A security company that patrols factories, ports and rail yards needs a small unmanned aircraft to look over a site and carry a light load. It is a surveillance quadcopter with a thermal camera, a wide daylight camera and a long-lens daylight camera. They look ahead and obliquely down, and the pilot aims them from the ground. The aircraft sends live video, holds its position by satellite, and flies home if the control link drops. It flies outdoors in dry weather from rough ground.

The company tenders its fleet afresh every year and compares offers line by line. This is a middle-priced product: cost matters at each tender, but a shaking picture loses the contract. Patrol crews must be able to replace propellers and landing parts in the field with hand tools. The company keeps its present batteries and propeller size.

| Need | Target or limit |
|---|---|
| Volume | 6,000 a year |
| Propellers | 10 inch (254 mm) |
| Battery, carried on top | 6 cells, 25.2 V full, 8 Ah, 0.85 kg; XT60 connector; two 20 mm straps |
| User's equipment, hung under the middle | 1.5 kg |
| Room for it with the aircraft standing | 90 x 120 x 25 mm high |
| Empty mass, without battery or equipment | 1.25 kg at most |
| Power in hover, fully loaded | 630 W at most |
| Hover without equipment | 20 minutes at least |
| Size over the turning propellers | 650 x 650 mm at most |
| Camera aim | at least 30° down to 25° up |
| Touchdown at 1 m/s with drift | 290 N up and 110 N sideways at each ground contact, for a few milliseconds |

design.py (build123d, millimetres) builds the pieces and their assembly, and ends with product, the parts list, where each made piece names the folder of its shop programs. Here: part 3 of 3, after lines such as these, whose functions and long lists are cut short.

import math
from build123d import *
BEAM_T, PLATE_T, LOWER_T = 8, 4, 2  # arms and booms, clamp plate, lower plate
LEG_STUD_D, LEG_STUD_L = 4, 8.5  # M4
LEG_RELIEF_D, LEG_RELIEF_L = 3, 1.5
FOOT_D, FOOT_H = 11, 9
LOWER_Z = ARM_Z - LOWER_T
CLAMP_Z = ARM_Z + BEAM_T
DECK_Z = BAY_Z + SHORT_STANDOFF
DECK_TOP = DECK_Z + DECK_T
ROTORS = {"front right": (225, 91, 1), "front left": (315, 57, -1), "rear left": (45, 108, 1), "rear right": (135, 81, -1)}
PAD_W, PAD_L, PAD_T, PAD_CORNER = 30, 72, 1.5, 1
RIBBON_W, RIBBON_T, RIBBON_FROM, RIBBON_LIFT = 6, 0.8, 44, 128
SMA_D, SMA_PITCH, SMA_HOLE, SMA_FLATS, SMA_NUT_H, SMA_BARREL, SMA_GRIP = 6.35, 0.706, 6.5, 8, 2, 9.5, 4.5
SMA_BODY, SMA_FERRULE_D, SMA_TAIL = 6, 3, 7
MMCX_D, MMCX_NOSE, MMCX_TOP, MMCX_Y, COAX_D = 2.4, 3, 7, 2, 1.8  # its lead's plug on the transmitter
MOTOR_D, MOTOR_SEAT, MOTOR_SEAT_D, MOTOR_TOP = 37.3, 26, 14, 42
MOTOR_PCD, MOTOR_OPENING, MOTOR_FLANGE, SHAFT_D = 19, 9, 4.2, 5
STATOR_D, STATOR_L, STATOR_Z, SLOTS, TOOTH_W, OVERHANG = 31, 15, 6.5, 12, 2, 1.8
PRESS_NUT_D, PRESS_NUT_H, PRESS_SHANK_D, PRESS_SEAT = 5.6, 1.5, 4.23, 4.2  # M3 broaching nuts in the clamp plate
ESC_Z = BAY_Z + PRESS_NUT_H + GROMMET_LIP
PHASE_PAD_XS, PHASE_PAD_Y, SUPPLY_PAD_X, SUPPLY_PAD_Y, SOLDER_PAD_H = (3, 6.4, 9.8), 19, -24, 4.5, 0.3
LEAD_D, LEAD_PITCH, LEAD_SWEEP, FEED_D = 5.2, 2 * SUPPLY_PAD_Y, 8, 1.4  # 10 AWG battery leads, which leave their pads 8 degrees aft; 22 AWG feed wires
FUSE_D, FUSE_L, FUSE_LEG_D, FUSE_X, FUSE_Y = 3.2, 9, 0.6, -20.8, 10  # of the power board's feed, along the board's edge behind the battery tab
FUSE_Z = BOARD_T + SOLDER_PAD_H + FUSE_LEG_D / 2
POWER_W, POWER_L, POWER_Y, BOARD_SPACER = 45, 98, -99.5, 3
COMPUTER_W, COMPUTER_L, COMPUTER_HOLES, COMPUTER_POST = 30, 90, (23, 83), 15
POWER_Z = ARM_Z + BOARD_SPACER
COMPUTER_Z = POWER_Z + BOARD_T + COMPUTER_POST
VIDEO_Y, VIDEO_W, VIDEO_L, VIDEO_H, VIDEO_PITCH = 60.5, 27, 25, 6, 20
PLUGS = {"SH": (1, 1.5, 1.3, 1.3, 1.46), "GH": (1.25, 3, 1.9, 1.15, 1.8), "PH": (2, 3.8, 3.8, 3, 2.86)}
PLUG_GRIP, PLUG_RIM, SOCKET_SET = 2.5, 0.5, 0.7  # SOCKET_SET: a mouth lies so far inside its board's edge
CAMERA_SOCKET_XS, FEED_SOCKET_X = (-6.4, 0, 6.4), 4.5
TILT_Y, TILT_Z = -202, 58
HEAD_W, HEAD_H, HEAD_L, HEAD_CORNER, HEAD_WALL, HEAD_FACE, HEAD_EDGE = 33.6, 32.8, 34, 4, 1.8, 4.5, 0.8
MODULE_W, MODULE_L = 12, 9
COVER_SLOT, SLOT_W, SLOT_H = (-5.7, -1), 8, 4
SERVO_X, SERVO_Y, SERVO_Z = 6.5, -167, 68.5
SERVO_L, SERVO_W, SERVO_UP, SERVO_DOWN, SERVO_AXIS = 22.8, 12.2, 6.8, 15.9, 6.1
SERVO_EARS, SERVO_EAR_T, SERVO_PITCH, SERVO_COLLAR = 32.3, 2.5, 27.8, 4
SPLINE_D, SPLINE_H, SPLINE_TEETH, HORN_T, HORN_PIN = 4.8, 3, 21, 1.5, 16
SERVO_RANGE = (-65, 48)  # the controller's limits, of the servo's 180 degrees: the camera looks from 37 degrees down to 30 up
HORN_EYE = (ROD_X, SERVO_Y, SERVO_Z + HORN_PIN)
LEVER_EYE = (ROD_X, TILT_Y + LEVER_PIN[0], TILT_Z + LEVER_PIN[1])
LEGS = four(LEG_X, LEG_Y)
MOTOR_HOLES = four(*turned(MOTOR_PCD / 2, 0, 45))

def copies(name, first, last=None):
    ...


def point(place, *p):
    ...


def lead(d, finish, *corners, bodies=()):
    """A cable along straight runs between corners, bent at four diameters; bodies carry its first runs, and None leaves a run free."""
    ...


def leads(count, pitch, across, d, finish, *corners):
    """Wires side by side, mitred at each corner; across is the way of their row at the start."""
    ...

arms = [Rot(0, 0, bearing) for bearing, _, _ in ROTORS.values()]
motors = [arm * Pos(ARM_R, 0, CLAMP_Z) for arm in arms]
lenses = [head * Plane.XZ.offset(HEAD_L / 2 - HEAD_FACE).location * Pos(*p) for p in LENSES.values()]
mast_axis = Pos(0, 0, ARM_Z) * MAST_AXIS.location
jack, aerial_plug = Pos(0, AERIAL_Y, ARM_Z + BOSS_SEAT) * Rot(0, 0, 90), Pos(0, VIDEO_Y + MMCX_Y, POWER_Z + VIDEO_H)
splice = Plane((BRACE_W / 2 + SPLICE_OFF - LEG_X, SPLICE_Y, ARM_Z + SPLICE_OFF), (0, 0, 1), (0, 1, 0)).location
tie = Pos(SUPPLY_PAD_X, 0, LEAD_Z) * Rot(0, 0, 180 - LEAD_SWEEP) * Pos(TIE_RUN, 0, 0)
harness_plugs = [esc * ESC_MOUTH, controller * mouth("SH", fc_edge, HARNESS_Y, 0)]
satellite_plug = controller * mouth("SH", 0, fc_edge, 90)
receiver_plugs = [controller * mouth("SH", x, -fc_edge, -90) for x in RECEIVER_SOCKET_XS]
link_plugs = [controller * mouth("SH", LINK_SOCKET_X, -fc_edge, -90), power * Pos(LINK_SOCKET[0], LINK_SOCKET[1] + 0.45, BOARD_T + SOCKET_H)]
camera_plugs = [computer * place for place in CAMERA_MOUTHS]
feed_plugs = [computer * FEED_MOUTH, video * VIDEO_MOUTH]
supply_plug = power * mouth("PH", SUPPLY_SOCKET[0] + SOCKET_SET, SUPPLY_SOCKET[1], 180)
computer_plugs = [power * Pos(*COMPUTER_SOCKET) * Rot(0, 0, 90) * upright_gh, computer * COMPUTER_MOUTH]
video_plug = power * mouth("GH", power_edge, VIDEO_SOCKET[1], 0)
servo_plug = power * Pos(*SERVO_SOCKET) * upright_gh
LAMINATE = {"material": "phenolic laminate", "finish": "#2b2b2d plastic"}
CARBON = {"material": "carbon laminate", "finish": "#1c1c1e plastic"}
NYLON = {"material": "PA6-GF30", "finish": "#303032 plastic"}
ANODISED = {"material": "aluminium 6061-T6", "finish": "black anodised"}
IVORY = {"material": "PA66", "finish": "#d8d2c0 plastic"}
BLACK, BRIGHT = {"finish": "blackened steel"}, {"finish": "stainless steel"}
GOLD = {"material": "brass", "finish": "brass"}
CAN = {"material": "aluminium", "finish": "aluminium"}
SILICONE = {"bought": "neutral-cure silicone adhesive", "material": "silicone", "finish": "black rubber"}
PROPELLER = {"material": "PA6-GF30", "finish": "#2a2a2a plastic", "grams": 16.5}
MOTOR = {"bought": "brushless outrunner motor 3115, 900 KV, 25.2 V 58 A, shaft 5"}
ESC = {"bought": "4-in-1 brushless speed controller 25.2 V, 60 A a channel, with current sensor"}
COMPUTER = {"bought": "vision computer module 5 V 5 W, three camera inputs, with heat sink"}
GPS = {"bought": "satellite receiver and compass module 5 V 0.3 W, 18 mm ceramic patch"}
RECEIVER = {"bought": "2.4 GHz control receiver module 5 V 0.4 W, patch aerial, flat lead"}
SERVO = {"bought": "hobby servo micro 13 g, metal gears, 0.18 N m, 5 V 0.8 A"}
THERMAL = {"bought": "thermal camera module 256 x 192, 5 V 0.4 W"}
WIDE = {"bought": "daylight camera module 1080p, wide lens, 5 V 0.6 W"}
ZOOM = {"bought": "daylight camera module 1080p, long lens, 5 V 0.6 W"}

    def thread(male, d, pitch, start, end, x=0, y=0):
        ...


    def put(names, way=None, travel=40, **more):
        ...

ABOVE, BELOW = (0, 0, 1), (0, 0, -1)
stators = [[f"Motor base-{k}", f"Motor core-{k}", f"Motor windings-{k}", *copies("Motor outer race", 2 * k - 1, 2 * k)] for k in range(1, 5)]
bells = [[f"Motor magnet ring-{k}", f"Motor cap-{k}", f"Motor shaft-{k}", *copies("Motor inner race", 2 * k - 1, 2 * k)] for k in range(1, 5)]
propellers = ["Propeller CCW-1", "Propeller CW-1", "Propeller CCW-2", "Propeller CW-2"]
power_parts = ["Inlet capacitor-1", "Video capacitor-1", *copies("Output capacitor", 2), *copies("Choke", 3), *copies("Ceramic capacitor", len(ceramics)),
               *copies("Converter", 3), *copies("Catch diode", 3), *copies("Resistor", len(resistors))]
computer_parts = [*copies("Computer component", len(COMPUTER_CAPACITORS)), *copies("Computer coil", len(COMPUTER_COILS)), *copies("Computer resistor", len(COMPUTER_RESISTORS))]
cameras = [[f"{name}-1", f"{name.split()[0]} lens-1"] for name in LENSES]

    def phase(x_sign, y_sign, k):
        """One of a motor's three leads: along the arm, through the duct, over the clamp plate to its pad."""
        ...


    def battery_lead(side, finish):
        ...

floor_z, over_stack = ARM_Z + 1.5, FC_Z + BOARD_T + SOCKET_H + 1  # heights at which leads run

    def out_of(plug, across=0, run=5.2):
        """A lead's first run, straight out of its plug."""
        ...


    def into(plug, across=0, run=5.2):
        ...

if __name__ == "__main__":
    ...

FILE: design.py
    def feed_wires(side):
        """From the fuse, in a slack loop, or from the minus pad, through the tie to the splice; from there under the front right arm and along the power board's edge to its socket.
        Side 1 is plus. The pair makes a half twist under the arm, which brings plus to the socket's rear pin, pin 1."""
        y, z = FUSE_Y + FUSE_L, ESC_Z + FUSE_Z
        start = [(FUSE_X, y, z), (FUSE_X, y + 5.5, z), (FUSE_X - 3, y + 5.5, z + 10)] if side > 0 else [(-19.5, -SUPPLY_PAD_Y - 0.7, z)]
        tied = [point(tie, run, -side * LEAD_PITCH / 2, (LEAD_D + FEED_D) / 2) for run in (-9.5 + 2 * side, 8.5 + 1.5 * side)]
        end = into(supply_plug, -side, 10.4 - 0.8 * side)
        upper = [point(splice, 0.8, -0.8 * side, 0), point(splice, 1.5, 5 - 1.2 * side, -9.5 - 1.5 * side)]
        lower = [point(splice, -0.8, -0.8 * side, 0), point(splice, -5 - side, 3 - 1.2 * side, -10)]
        return [lead(FEED_D, "#9a9a9a rubber", *start, *tied, (-39 - side, -12, 64.5 + side), (-37 - 2 * side, -19 - side, 52), *upper[::-1]),
                lead(FEED_D, "#9a9a9a rubber", *lower, (-34 + side, -47 + side, 37 - side), (-28 + side, -55 + side, 47), (end[0][0], -66, end[0][2]), *end)]

    def receiver_leads(side, plug):
        z = CLAMP_Z + RIBBON_T + 0.65
        run = [(23, -26, 67), (31, -11, 58), (41, 0, 57), (RIBBON_FROM + 5, 0, z), (RIBBON_FROM + 11, 0, z)]
        return leads(2, 1.3, (1, 0, 0), 1.2, "black rubber", *out_of(plug), *[(side * x, y, z) for x, y, z in run])

    def camera_lead(lens, across, plug):
        """Out of the cover's slot in a loop that pays out as the head looks down, and loose under the servo."""
        x, z, rear = COVER_SLOT[0] + across, TILT_Z + COVER_SLOT[1], TILT_Y + HEAD_L / 2
        back, end = point(lens, 0, 0, -MODULE_L), into(plug)
        start = (back[0] + across / 2, back[1], back[2] - math.copysign(3, back[2] - z))
        return lead(1, "black rubber", start, (start[0], back[1] + 4, start[2]), (x, rear - 5, z), (x, rear + 3.5, z), (x, rear + 3.5, z + 8), (x, rear + 10.5, z + 8),
                    (x, rear + 10.5, floor_z), (x, end[0][1], floor_z), (x, end[0][1], 53), *end, bodies=["camera"] * 5)

    def computer_lead(across):
        """Slants forward and up from the power board, round the computer's edge, and down into its socket."""
        end = into(computer_plugs[1], across, 5)
        x, (_, y, top) = -COMPUTER_W / 2 - 3.5, end[0]
        return lead(0.9, "#a8a8a8 rubber", *out_of(computer_plugs[0], across, 2.4), (x, y, COMPUTER_Z + 2), (x, y, top), *end)

    def aerial_lead():
        start, bend = point(jack, -SMA_TAIL, 0, -SMA_NUT_H - SMA_BODY / 2), 3.6 * COAX_D
        y, top = start[1] - bend, POWER_Z + VIDEO_H + MMCX_TOP + bend
        return lead(COAX_D, "black rubber", start, (0, y, start[2]), (0, y, top), (0, VIDEO_Y + MMCX_Y, top), point(aerial_plug, 0, 0, MMCX_TOP))

    servo_exit = SERVO_X - SERVO_DOWN + 2
    signal_leads = [
        *leads(8, 1, (0, 1, 0), 0.9, "#3c3c3c rubber", *out_of(harness_plugs[0]), *into(harness_plugs[1], run=5.2 + SOCKET_SET)),
        *[computer_lead((k - 2.5) * PLUGS["GH"][0]) for k in range(6)],
        *leads(5, 1, (1, 0, 0), 0.9, "black rubber", *out_of(link_plugs[0], run=9), (0, -44, 57.3), *into(link_plugs[1])),
        *leads(3, 1, (1, 0, 0), 0.9, "#b8b8b8 rubber", (servo_exit, SERVO_Y, SERVO_Z + SERVO_AXIS), (servo_exit, SERVO_Y + 1, DECK_Z + 1.5), (servo_exit, -153, 73.5),
               (11, -150, 71), (11, -149, 58.4), *into(servo_plug)),
        *leads(2, 1.1, (0, 1, 0), 0.9, "black rubber", *out_of(video_plug), (25, -60, 66), (8, -48, 69.5), (8, -22, over_stack), (8, 24, over_stack), (8, 50, 68),
               (21, VIDEO_Y + 1, 60), *into(feed_plugs[1], 1.1)),
        *leads(2, 1.1, (1, 0, 0), 0.9, "black rubber", *out_of(feed_plugs[0]), (FEED_SOCKET_X, -25, over_stack), (FEED_SOCKET_X, 26, over_stack), (FEED_SOCKET_X, 47, 64),
               (21, VIDEO_Y - 2, 57), *into(feed_plugs[1], -1.1)),
        *leads(2, 1.3, (1, 0, 0), 1.2, "#6a6a6a rubber", *out_of(satellite_plug, run=15), (-10, 48, 69), (-21, 48, 64), (-22, 52, 51), (-18, VIDEO_Y, floor_z), (-4.5, VIDEO_Y + 1, floor_z),
               point(mast_axis, 4.5, 0, 3.7), point(mast_axis, 0, 0, 85.5)),
        *receiver_leads(-1, receiver_plugs[0]),
        *receiver_leads(1, receiver_plugs[1]),
        *[camera_lead(*way) for way in zip(lenses, (-1.3, 0, 1.3), camera_plugs)],
        aerial_lead(),
    ]
    plugs = {**dict(zip(copies("Harness plug", 2), harness_plugs)), **dict(zip(copies("Signal plug", 7), receiver_plugs + camera_plugs + feed_plugs)), **dict(zip(copies("Link plug", 2), link_plugs)),
             **dict(zip(copies("Computer plug", 2), computer_plugs)), "Satellite plug-1": satellite_plug, "Supply plug-1": supply_plug, "Video plug-1": video_plug, "Servo plug-1": servo_plug,
             "Aerial plug-1": aerial_plug}

    def plug_in(*names):
        return [put([name], Plane(plugs[name]).z_dir, 5) for name in names]

    product = {
        "name": "Surveillance quadcopter, 10 inch",
        "yearly": 6000,
        "balances": True,
        "pieces": {
            "Lower plate": {"folder": "lower_plate", **CARBON},
            "Clamp plate": {"folder": "clamp_plate", **LAMINATE},
            "Arm": {"folder": "arm", **CARBON},
            "Brace": {"folder": "brace", **CARBON},
            "Boom": {"folder": "boom", **LAMINATE},
            "Deck": {"folder": "deck", **CARBON},
            "Battery pad": {"folder": "battery_pad", "material": "rubber EPDM", "finish": "#353535 rubber"},
            "Lead grip": {"folder": "lead_grip", "material": "rubber EPDM", "finish": "#353535 rubber"},
            "Lead duct": {"folder": "lead_duct", "material": "PVC", "finish": "#303032 plastic"},
            "Long standoff": {"folder": "long_standoff", **ANODISED, "finish": "grey anodised"},
            "Short standoff": {"folder": "short_standoff", **ANODISED},
            "Leg": {"folder": "leg", **ANODISED, "material": "aluminium 7075-T6", "threads": [thread(True, LEG_STUD_D, 0.7, -LEG_RELIEF_L, -LEG_STUD_L)]},
            "Foot": {"folder": "foot", **ANODISED, "threads": [thread(False, LEG_STUD_D, 0.7, FOOT_H, 0)]},
            "Mast": {"folder": "mast", **NYLON},
            "Boom cap": {"folder": "boom_cap", **NYLON},
            "Camera housing": {"folder": "camera_housing", **NYLON},
            "Camera cover": {"folder": "camera_cover", **NYLON},
            "Left bracket": {"folder": "left_bracket", **NYLON},
            "Right bracket": {"folder": "right_bracket", **NYLON},
            "Servo mount": {"folder": "servo_mount", **NYLON},
            "Pushrod": {"folder": "pushrod", "material": "stainless spring steel 301", "finish": "stainless steel"},
            "Flight controller": {"folder": "flight_controller", "material": "FR4", "finish": "black plastic"},
            "Power board": {"folder": "power_board", "material": "FR4", "finish": "black plastic"},
            "Propeller CCW": {"bought": "propeller 10 x 5, three blades, anticlockwise, balanced, bore 5", **PROPELLER},
            "Propeller CW": {"bought": "propeller 10 x 5, three blades, clockwise, balanced, bore 5", **PROPELLER},
            "Motor base": {**MOTOR, "material": "aluminium 7075", "finish": "black anodised", "grams": 9, "threads": [thread(False, 3, 0.5, 0, MOTOR_FLANGE, x, y) for x, y in MOTOR_HOLES]},
            "Motor core": {**MOTOR, "material": "electrical steel", "finish": "dark green paint", "grams": 32},
            "Motor windings": {**MOTOR, "material": "copper", "finish": "#3a2416 paint", "grams": 25},
            "Motor outer race": {**MOTOR, "material": "bearing steel", "finish": "steel", "grams": 1.5},
            "Motor inner race": {**MOTOR, "material": "bearing steel", "finish": "steel", "grams": 0.6},
            "Motor magnet ring": {**MOTOR, "material": "steel and neodymium magnets", "finish": "#111111 paint", "grams": 33},
            "Motor cap": {**MOTOR, "material": "aluminium 7075", "finish": "black anodised", "grams": 4.5},
            "Motor shaft": {**MOTOR, "material": "hardened steel", "finish": "steel", "grams": 6.3, "threads": [thread(True, SHAFT_D, 0.8, MOTOR_TOP - 9, MOTOR_TOP)]},
            "Speed controller board": {**ESC, "material": "FR4", "finish": "#0d5c52 plastic", "grams": 16},
            "Speed controller stage": {**ESC, "material": "aluminium", "finish": "black anodised", "grams": 12},
            "Capacitor": {"bought": "electrolytic capacitor 1000 uF 35 V, low resistance, 10 x 18", "material": "aluminium", "finish": "#454548 plastic", "grams": 2.6},
            "Inlet capacitor": {"bought": "electrolytic capacitor 220 uF 35 V, surface-mount, 10 x 10", **CAN, "grams": 1.2},
            "Video capacitor": {"bought": "polymer capacitor 180 uF 16 V, surface-mount, 6.3 x 5.8", **CAN, "grams": 0.3},
            "Output capacitor": {"bought": "polymer capacitor 330 uF 6.3 V, surface-mount, 6.3 x 5.8", **CAN, "grams": 0.3},
            "Choke": {"bought": "shielded power inductor 15 uH 3 A, surface-mount, 7.3 x 6.6", "material": "iron powder", "finish": "#5c5c5e paint", "grams": 0.8},
            "Ceramic capacitor": {"bought": "ceramic capacitor 10 uF 50 V, 1206", "material": "ceramic", "finish": "#c4bcae paint", "grams": 0.04},
            "Converter": {"bought": "step-down converter chip TPS5430DDA, SO-8", "material": "epoxy", "finish": "#55555a plastic", "grams": 0.08},
            "Catch diode": {"bought": "Schottky diode SS34, case SMA", "material": "epoxy", "finish": "#55555a plastic", "grams": 0.07},
            "Resistor": {"bought": "chip resistor 0603, 1%", "material": "ceramic", "finish": "tin", "grams": 0.002},
            "Capacitor bed": {**SILICONE, "grams": 0.1},
            "Fuse bed": {**SILICONE, "grams": 0.2},
            "Splice bed": {**SILICONE, "grams": 0.1},
            "Feed tie": {"bought": "cable tie 2.5 x 100, nylon, 80 N", "material": "PA66", "finish": "black plastic", "grams": 0.2, "flexible": True},
            "Battery plug": {"bought": "XT60 battery plug with sheath, for a 6-cell 22.2 V pack, 60 A, 120 A for 10 s", "material": "nylon", "finish": "#2a2a2a plastic", "grams": 6},
            "Feed fuse": {"bought": "axial fuse 3 A 32 V, slow-blow, in heat-shrink sleeve", "material": "ceramic", "finish": "black plastic", "grams": 0.3},
            "Feed splice": {"bought": "closed-end splice connector, 2 poles, 5 A, in heat-shrink sleeve", "material": "nylon", "finish": "#8c8c8c plastic", "grams": 0.5},
            "Computer component": {**COMPUTER, "material": "ceramic", "finish": "tin", "grams": 0.05},
            "Computer coil": {**COMPUTER, "material": "ferrite", "finish": "#6a6a6c paint", "grams": 0.1},
            "Computer resistor": {**COMPUTER, "material": "ceramic", "finish": "tin", "grams": 0.005},
            "Vision computer": {**COMPUTER, "material": "FR4", "finish": "#1c1c1e plastic", "grams": 22},
            "Heat sink": {**COMPUTER, "material": "aluminium", "finish": "black anodised", "grams": 7},
            "Video transmitter": {"bought": "5.8 GHz video transmitter module 12 V 4 W, 20 x 20 mount, MMCX socket", "material": "aluminium", "finish": "black anodised", "grams": 14},
            "Aerial plug": {"bought": "MMCX coaxial plug, straight, for RG178", **GOLD, "grams": 0.4},
            "Aerial jack": {"bought": "SMA coaxial bulkhead jack, right-angle, for RG178", **GOLD, "grams": 4.5, "threads": [thread(True, SMA_D, SMA_PITCH, 0, SMA_BARREL)]},
            "Aerial nut": {"bought": "SMA panel nut 1/4-36", **GOLD, "grams": 0.4, "threads": [thread(False, SMA_D, SMA_PITCH, 0, SMA_NUT_H)]},
            "Video aerial": {"bought": "5.8 GHz stub antenna on an SMA plug, 7 x 18", "material": "brass", "finish": "black plastic", "grams": 2.5,
                             "threads": [thread(False, SMA_D, SMA_PITCH, 0, SMA_GRIP)]},
            "Satellite receiver": {**GPS, "material": "FR4", "finish": "#7f949c plastic", "grams": 3},
            "Satellite patch": {**GPS, "material": "ceramic", "finish": "#d8805f paint", "grams": 5.5},
            "Satellite electrode": {**GPS, "material": "silver", "finish": "#eeeeea paint", "grams": 0.1},
            "Control receiver": {**RECEIVER, "material": "ceramic", "finish": "#b4b4b4 paint", "grams": 2},
            "Receiver ribbon": {**RECEIVER, "material": "PVC", "finish": "#48484a plastic", "grams": 1.2, "flexible": True},
            "Thermal camera": {**THERMAL, "material": "aluminium", "finish": "black anodised", "grams": 4},
            "Wide camera": {**WIDE, "material": "aluminium", "finish": "black anodised", "grams": 3.5},
            "Zoom camera": {**ZOOM, "material": "aluminium", "finish": "black anodised", "grams": 3.5},
            "Thermal lens": {**THERMAL, "material": "glass", "finish": "#25282c chrome", "grams": 0.3},
            "Wide lens": {**WIDE, "material": "glass", "finish": "#14161a chrome", "grams": 0.1},
            "Zoom lens": {**ZOOM, "material": "glass", "finish": "#14161a chrome", "grams": 0.1},
            "Servo case": {**SERVO, "material": "pa6, glass-filled", "finish": "black plastic", "grams": 12.7},
            "Servo output": {**SERVO, "material": "brass", "finish": "brass", "grams": 0.7, "threads": [thread(False, 2, 0.4, SERVO_UP + SERVO_COLLAR + SPLINE_H, SERVO_UP + 2)]},
            "Servo horn": {"bought": "servo horn, one arm, 21-tooth spline", "material": "pom", "finish": "black plastic", "grams": 0.4},
            "Harness plug": {"bought": "JST SH plug, 8 poles, 1 A", **IVORY, "grams": 0.08},
            "Satellite plug": {"bought": "JST SH plug, 6 poles, 1 A", **IVORY, "grams": 0.06},
            "Link plug": {"bought": "JST SH plug, 5 poles, 1 A", **IVORY, "grams": 0.06},
            "Signal plug": {"bought": "JST SH plug, 4 poles, 1 A", **IVORY, "grams": 0.05},
            "Computer plug": {"bought": "JST GH plug, 6 poles, 1 A", **IVORY, "grams": 0.13},
            "Servo plug": {"bought": "JST GH plug, 3 poles, 1 A", **IVORY, "grams": 0.08},
            "Video plug": {"bought": "JST GH plug, 2 poles, 1 A", **IVORY, "grams": 0.06},
            "Supply plug": {"bought": "JST PH plug, 2 poles, 2 A", **IVORY, "grams": 0.2},
            "Horn screw": {"bought": "ISO4762 M2x5", **BLACK},
            "Rod keeper": {"bought": "crimp stop sleeve for 1.2 mm wire, 2.2 x 1.5", "material": "copper", "finish": "tin", "grams": 0.035},
            "Frame spacer": {"bought": "hexagon standoff M3 x 8, female-female, 5.5 across flats, aluminium", "material": "aluminium", "finish": "black anodised", "grams": 0.44,
                             "threads": [thread(False, 3, 0.5, 0, BEAM_T)]},
            "Stack spacer": {"bought": "aluminium round spacer M3 x 5, plain, outside 6", "material": "aluminium", "finish": "black anodised", "grams": 0.27},
            "Press nut": {"bought": "broaching press nut M3 for laminate, hole 4.2, stainless steel", "material": "stainless steel", **BRIGHT, "grams": 0.3,
                          "threads": [thread(False, 3, 0.5, -PRESS_NUT_H, PRESS_NUT_H)]},
            "Foam dot": {"bought": "self-adhesive foam dot 6 x 3, firm", "material": "foam", "finish": "black rubber", "grams": 0.02},
            "Pivot sleeve": {"bought": "aluminium round spacer M3 x 5, plain, outside 6", "material": "aluminium", "finish": "black anodised", "grams": 0.27},
            "Board spacer": {"bought": "hexagon standoff M2 x 3, female-female, 4 across flats, aluminium", "material": "aluminium", "finish": "black anodised", "grams": 0.09,
                             "threads": [thread(False, 2, 0.4, 0, BOARD_SPACER)]},
            "Computer post": {"bought": "hexagon standoff M2 x 15, female-female, 4 across flats, aluminium", "material": "aluminium", "finish": "black anodised", "grams": 0.45,
                              "threads": [thread(False, 2, 0.4, 0, COMPUTER_POST)]},
            "Grommet": {"bought": "rubber grommet for a 4 mm hole, 4 x 3, 1.6 mm panel", "material": "rubber", "finish": "black rubber", "grams": 0.1},
            "Insert": {"bought": "INSERT M3x4"},
            "Frame bolt": {"bought": "ISO7380 M3x20", **BRIGHT},
            "Dowel": {"bought": "ISO2338 4x14"},
            "Boom screw": {"bought": "ISO7380 M3x20", **BLACK},
            "Leg screw": {"bought": "ISO7380 M3x18", **BLACK},
            "Long screw": {"bought": "ISO7380 M3x20", **BLACK},
            "Standoff screw": {"bought": "ISO7380 M3x10", **BLACK},
            "Motor screw": {"bought": "ISO7380 M3x12", **BLACK},
            "Pivot screw": {"bought": "ISO7380 M3x10", **BLACK},
            "Bracket screw": {"bought": "ISO7380 M3x10", **BLACK},
            "Deck screw": {"bought": "ISO7380 M3x10", **BRIGHT},
            "Rear deck screw": {"bought": "ISO10642 M3x8", **BRIGHT},
            "Mast bolt": {"bought": "ISO7380 M3x12", **BRIGHT},
            "Sunk screw": {"bought": "ISO10642 M3x8", **BLACK},
            "Stack screw": {"bought": "ISO7380 M3x35", **BLACK},
            "Board screw": {"bought": "ISO4762 M2x12", **BLACK},
            "Transmitter screw": {"bought": "ISO4762 M2x16", **BLACK},
            "Transmitter nut": {"bought": "ISO4032 M2", **BLACK},
            "Computer screw": {"bought": "ISO4762 M2x6", **BRIGHT},
            "Cover screw": {"bought": "TAPPING 2.2x9.5", **BLACK},
            "Servo screw": {"bought": "TAPPING 2.2x9.5", **BRIGHT},
            "Mount screw": {"bought": "TAPPING 2.2x9.5", **BLACK},
            "Lock nut": {"bought": "ISO10511 M3"},
            "Propeller nut": {"bought": "flange lock nut M5 with nylon insert, DIN 6926", "material": "steel, class 8", **BLACK, "grams": 2.2, "threads": [thread(False, SHAFT_D, 0.8, 0, 5.4)]},
        },
        "bodies": {
            "frame": [],
            **{f"{name} rotor": [*bells[k], propellers[k], f"Propeller nut-{k + 1}"] for k, name in enumerate(ROTORS)},
            "camera": ["Camera housing-1", "Camera cover-1", "Lead grip-1", *copies("Foam dot", 3), *copies("Cover screw", 2), *sum(cameras, []), *copies("Insert", 2), *copies("Pivot sleeve", 2), *copies("Pivot screw", 2)],
            "horn": ["Servo output-1", "Servo horn-1", "Horn screw-1"],
            "pushrod": ["Pushrod-1", *copies("Rod keeper", 2)],
        },
        # Every screw or stud that ends in metal without a lock nut has medium threadlocker, and the plugs hold in their sockets
        # by friction or a latch; neither is listed as a join
        "joins": [
            *[[f"Lead duct-{k}", f"Arm-{k}", "glue"] for k in range(1, 5)],  # elastic MS-polymer adhesive, since PVC grows more than carbon laminate
            *[[f"{piece}-{k}", f"{on}-{k}", "glue"] for piece, on in (("Boom cap", "Boom"), ("Control receiver", "Boom cap"), ("Receiver ribbon", "Boom")) for k in (1, 2)],
            ["Battery pad-1", "Deck-1", "glue"],
            ["Satellite receiver-1", "Mast-1", "glue"],
            *[[part, "Speed controller board-1", "solder"] for part in ("Capacitor-1", "Feed fuse-1")],
            *[[part, "Power board-1", "solder"] for part in power_parts],  # reflowed with the board's other parts
            *[["Capacitor bed-1", on, "glue"] for on in ("Capacitor-1", "Speed controller board-1")],
            *[["Fuse bed-1", on, "glue"] for on in ("Feed fuse-1", "Speed controller board-1")],
            *[["Splice bed-1", on, "glue"] for on in ("Feed splice-1", "Brace-1")],
            *[[lens, module, "glue"] for module, lens in cameras],
            *[[module, "Camera housing-1", "glue"] for module, _ in cameras],  # centred by their barrels, and bonded once their views are matched
            *[[keeper, "Pushrod-1", "crimp"] for keeper in copies("Rod keeper", 2)],
            *[[dowel, "Lower plate-1", "press"] for dowel in copies("Dowel", 4)],
            *[[press_nut, "Clamp plate-1", "press"] for press_nut in copies("Press nut", 4)],
            *[[piece, "Camera cover-1", "glue"] for piece in ("Lead grip-1", *copies("Foam dot", 3))],
            # The inserts are knurled and melted in
            *[[insert, "Camera housing-1", "press"] for insert in copies("Insert", 2)],
        ],
        "joints": [
            *[{"name": f"{name} rotor", "type": "hinge", "on": "frame", "moves": f"{name} rotor", "at": point(motor, 0, 0, STATOR_Z), "axis": [0, 0, 1]} for name, motor in zip(ROTORS, motors)],
            {"name": "tilt servo", "type": "hinge", "on": "frame", "moves": "horn", "at": [SERVO_X + SERVO_UP + 2, SERVO_Y, SERVO_Z], "axis": [-1, 0, 0], "range": list(SERVO_RANGE)},
            {"name": "rod eye", "type": "hinge", "on": "horn", "moves": "pushrod", "at": list(HORN_EYE), "axis": [1, 0, 0]},
            {"name": "camera tilt", "type": "hinge", "on": "frame", "moves": "camera", "at": [0, TILT_Y, TILT_Z], "axis": [-1, 0, 0]},
        ],
        "loops": [{"between": ["pushrod", "camera"], "at": list(LEVER_EYE), "axis": [1, 0, 0]}],
        "drives": [
            *[{"joint": f"{name} rotor", "by": [f"Motor core-{k}", f"Motor magnet ring-{k}"], "rated": 0.3, "peak": 0.6, "speed": 78000} for k, name in enumerate(ROTORS, 1)],
            {"joint": "tilt servo", "by": ["Servo case-1", "Servo output-1"], "rated": 0.06, "peak": 0.18, "speed": 600},
        ],
        # The pack comes with two 20 mm hook-and-loop straps, and is left off with them. They pass round the deck just inside the front pair
        # of short standoffs and behind the rear pair, where the leads keep 2.5 mm under it. Besides the pack it is rated for 1.5 kg of the user's
        # equipment, strapped to the braces under its centre
        "tools": [{"on": "Battery pad-1", "at": [0, 0, DECK_TOP + PAD_T], "payload_kg": 0.85},
                  {"on": "Lower plate-1", "at": [0, 0, LOWER_Z], "payload_kg": 1.5}],
        # Pack rail, 21 to 25.2 V, 13 A in hover and 27 A with the rated load: XT60 plug and two 10 AWG leads to the speed controller. This circuit has no fuse,
        #   as is usual on such aircraft: the flight controller reads volts and current, and turns home at 21 V. It holds the pack to the plug's rating: 60 A,
        #   which lifts 6 kg, and 120 A for 10 s, to be earned back below 60 A.
        #   Each motor, 58 A peak for a second or two in a roll, while the others slow: one 60 A channel, three 16 AWG silicone leads; no encoder, and braking is electrical.
        #   Eight-wire harness to the flight controller's J1, fused there at 1 A: pack, ground, current, telemetry and four throttle signals.
        #   Two 22 AWG wires from the battery tab, fused there at 3 A and tied to the battery leads, through a splice to the power board's J1 (0.65 A) and its own 2 A fuse.
        #   Plus runs from the XT60's square side to the tab's rear pad, and from the fuse there to pin 1 of J1; minus from its chamfered side to the front pad and to pin 2.
        # 5 V 0.6 A, flight controller: the two control receivers (J3, J5, four wires each), satellite receiver and compass (J2, six wires).
        # 3.3 V 0.6 A, flight controller: processor, gyroscope, barometer and log memory.
        # 5 V 2 A, power board J2: vision computer, six wires with the serial link; it feeds and reads each camera through a four-core USB lead.
        # 5 V 1 A, power board J4: tilt servo, 0.8 A at stall, three wires; its pulse comes from the flight controller's J4 with the serial link, five wires.
        # 12 V 1 A, power board J3: video transmitter; its video comes from the computer's rear socket and leaves by a coaxial lead to the aerial's jack.
        # Stop: the pilot's disarm switch stops all four motors through either receiver; the XT60 plug is the hard disconnect.
        # The satellite receiver's lead is bedded in silicone between the mast's keels
        "cables": [
            *[phase(x, y, k) for x in (-1, 1) for y in (-1, 1) for k in range(3)],
            battery_lead(1, "#3c3c3c rubber"),
            battery_lead(-1, "black rubber"),
            *feed_wires(1),
            *feed_wires(-1),
            *signal_leads,
        ],
        "order": [
            put(["Lower plate-1"]),
            put(copies("Dowel", 4), ABOVE),
            put(copies("Long screw", 4), BELOW),
            put(copies("Frame spacer", 4), ABOVE),  # each makes its screw fast, as a stud that pilots the clamp plate
            {"group": "clamp plate", "steps": [put(["Clamp plate-1"]), put(copies("Press nut", 4), ABOVE)]},
            put(["@clamp plate"], ABOVE),
            put(copies("Stack screw", 4), BELOW),  # slack until arms and booms are in
            *[step for k, (place, bolt) in enumerate(zip(arms, (1, 2, 4, 3)), 1)
              for step in (put([f"Arm-{k}"], point(place, 1, 0, 0), 50), put([f"Frame bolt-{bolt}"], ABOVE), put([f"Lock nut-{bolt}"], BELOW))],
            *[step for k, way in ((1, -1), (2, 1))
              for step in (put([f"Boom-{k}"], (way, 0, 0)), put([f"Boom screw-{k}", f"Boom screw-{k + 2}"], ABOVE), put([f"Lock nut-{k + 10}", f"Lock nut-{k + 12}"], BELOW))],
            put(copies("Short standoff", 4), ABOVE),
            put(copies("Brace", 2), BELOW),
            put(copies("Leg screw", 4), ABOVE),
            put(copies("Leg", 4), BELOW),
            put(copies("Foot", 4), BELOW),
            put(copies("Lead duct", 4), ABOVE),
            *[put(stator + bell, ABOVE) for stator, bell in zip(stators, bells)],
            put(copies("Motor screw", 16), BELOW),
            {"group": "speed controller", "steps": [put(["Speed controller board-1", "Speed controller stage-1"]), put(copies("Grommet", 4), ABOVE, 10), put(["Capacitor-1", "Feed fuse-1"], ABOVE)]},
            put(["@speed controller"], ABOVE),
            put(["Battery plug-1"], ABOVE),  # with its leads soldered to the battery tab, as are the motors' to their pads
            put(["Feed splice-1"], ABOVE),
            put(["Feed tie-1"], in_place="tied"),
            put(["Capacitor bed-1", "Fuse bed-1", "Splice bed-1"], in_place="poured"),
            put(copies("Stack spacer", 4), ABOVE),
            {"group": "flight controller", "steps": [put(["Flight controller-1"]), put(copies("Grommet", 5, 8), ABOVE, 10)]},
            put(["@flight controller"], ABOVE),
            put(copies("Lock nut", 7, 10), ABOVE),
            *plug_in(*copies("Harness plug", 2), *copies("Signal plug", 2), "Link plug-1", "Satellite plug-1"),
            put(copies("Board screw", 4) + copies("Transmitter screw", 4), BELOW),
            put(copies("Board spacer", 8), ABOVE),  # each makes its screw fast, as a stud that pilots a board
            {"group": "power board", "steps": [put(["Power board-1"]), put(power_parts, ABOVE, 15)]},
            put(["@power board"], ABOVE),
            put(["Video transmitter-1"], ABOVE),
            put(copies("Computer post", 4) + copies("Transmitter nut", 4), ABOVE),
            *plug_in("Supply plug-1", "Computer plug-1", "Video plug-1", "Servo plug-1", "Link plug-2", "Signal plug-7"),
            put(["Vision computer-1", "Heat sink-1", *computer_parts], ABOVE),
            put(copies("Computer screw", 4), ABOVE),
            *plug_in("Computer plug-2", *copies("Signal plug", 3, 6)),
            {"group": "mast", "steps": [put(["Mast-1"]), put(["Aerial jack-1"], BELOW), put(["Aerial nut-1"], ABOVE),
                                        put(["Satellite receiver-1", "Satellite patch-1", "Satellite electrode-1"], ABOVE)]},
            put(["@mast"], ABOVE),
            put(copies("Mast bolt", 2), ABOVE),
            put(copies("Lock nut", 5, 6), BELOW),
            *plug_in("Aerial plug-1"),
            put(["Video aerial-1"], ABOVE),
            put(["Boom cap-1"], (-1, 0, 0)),
            put(["Boom cap-2"], (1, 0, 0)),
            *[put([f"Control receiver-{k}", f"Receiver ribbon-{k}"], ABOVE) for k in (1, 2)],
            put(copies("Long standoff", 4), ABOVE),
            put(copies("Standoff screw", 4), BELOW),
            put(["Right bracket-1", "Left bracket-1"], ABOVE, 50),
            put(copies("Bracket screw", 2), BELOW),
            put(copies("Lock nut", 15, 16), ABOVE),
            {"group": "servo", "steps": [put(["Servo mount-1"]), put(["Servo case-1", "Servo output-1"], (0, -1, 0)), put(copies("Servo screw", 2), (1, 0, 0))]},
            put(["@servo"], ABOVE, 50),
            put(copies("Mount screw", 2), BELOW),
            {"group": "cover", "steps": [put(["Camera cover-1"]), put(["Lead grip-1", *copies("Foam dot", 3)], (0, -1, 0))]},
            {"group": "camera", "steps": [put(["Camera housing-1"]), put(["Insert-1"], (-1, 0, 0)), put(["Insert-2"], (1, 0, 0)), *[put(camera, (0, 1, 0)) for camera in cameras],
                                          put(["@cover"], (0, 1, 0)), put(copies("Cover screw", 2), (0, 1, 0))]},
            put(["@camera"], (0, -1, 0), 50),
            *[put([f"{piece}-{k}"], (way, 0, 0)) for piece in ("Pivot sleeve", "Pivot screw") for k, way in ((1, -1), (2, 1))],
            put(["Servo horn-1"], (1, 0, 0)),
            put(["Horn screw-1"], (1, 0, 0)),
            put(["Pushrod-1"], (1, 0, 0), 10),
            put(copies("Rod keeper", 2), (-1, 0, 0), 5),
            put(["Deck-1"], ABOVE),
            put(copies("Deck screw", 2) + copies("Rear deck screw", 2) + copies("Sunk screw", 4), ABOVE),
            put(["Battery pad-1"], ABOVE),
            put(propellers, ABOVE),
            put(copies("Propeller nut", 4), ABOVE),
        ],
        "show": [
            {"move": {**{f"{name} rotor": sense * turn for name, (_, _, sense) in ROTORS.items()}, "tilt servo": tilt}, "seconds": 1.5, "steady": True}
            for turn, tilt in ((360, 0), (1440, SERVO_RANGE[0]), (2880, SERVO_RANGE[1]), (4320, 0))
        ],
        "carries": [{"on": ["Battery pad-1"], "newtons": 8.5}, {"on": copies("Brace", 2), "newtons": 15}],
        "spec": {
            "grams": 1250,
            "volts": 25.2,
            "watts": 630,  # the limit; hovering at 3.65 kg with pack and rated load takes about 596: 7,300 rpm and 144 W a motor, and the electronics
            "loads": [
                # A rotor of this class at most; the blades as drawn give 36 N at 0.6 N m
                *[{"on": f"Motor base-{k}", "newtons": 38, "way": [0, 0, 1], "at": point(motor, 0, 0, 0)} for k, motor in enumerate(motors, 1)],
                # Touchdown at 1 m/s with drift, for a few milliseconds: 290 N up and 110 N sideways on each leg
                *[{"on": f"Foot-{k}", "newtons": 310, "way": [0.38, 0, 1], "at": [*leg_at, 0]} for k, leg_at in enumerate(LEGS, 1)],
            ],
        },
    }
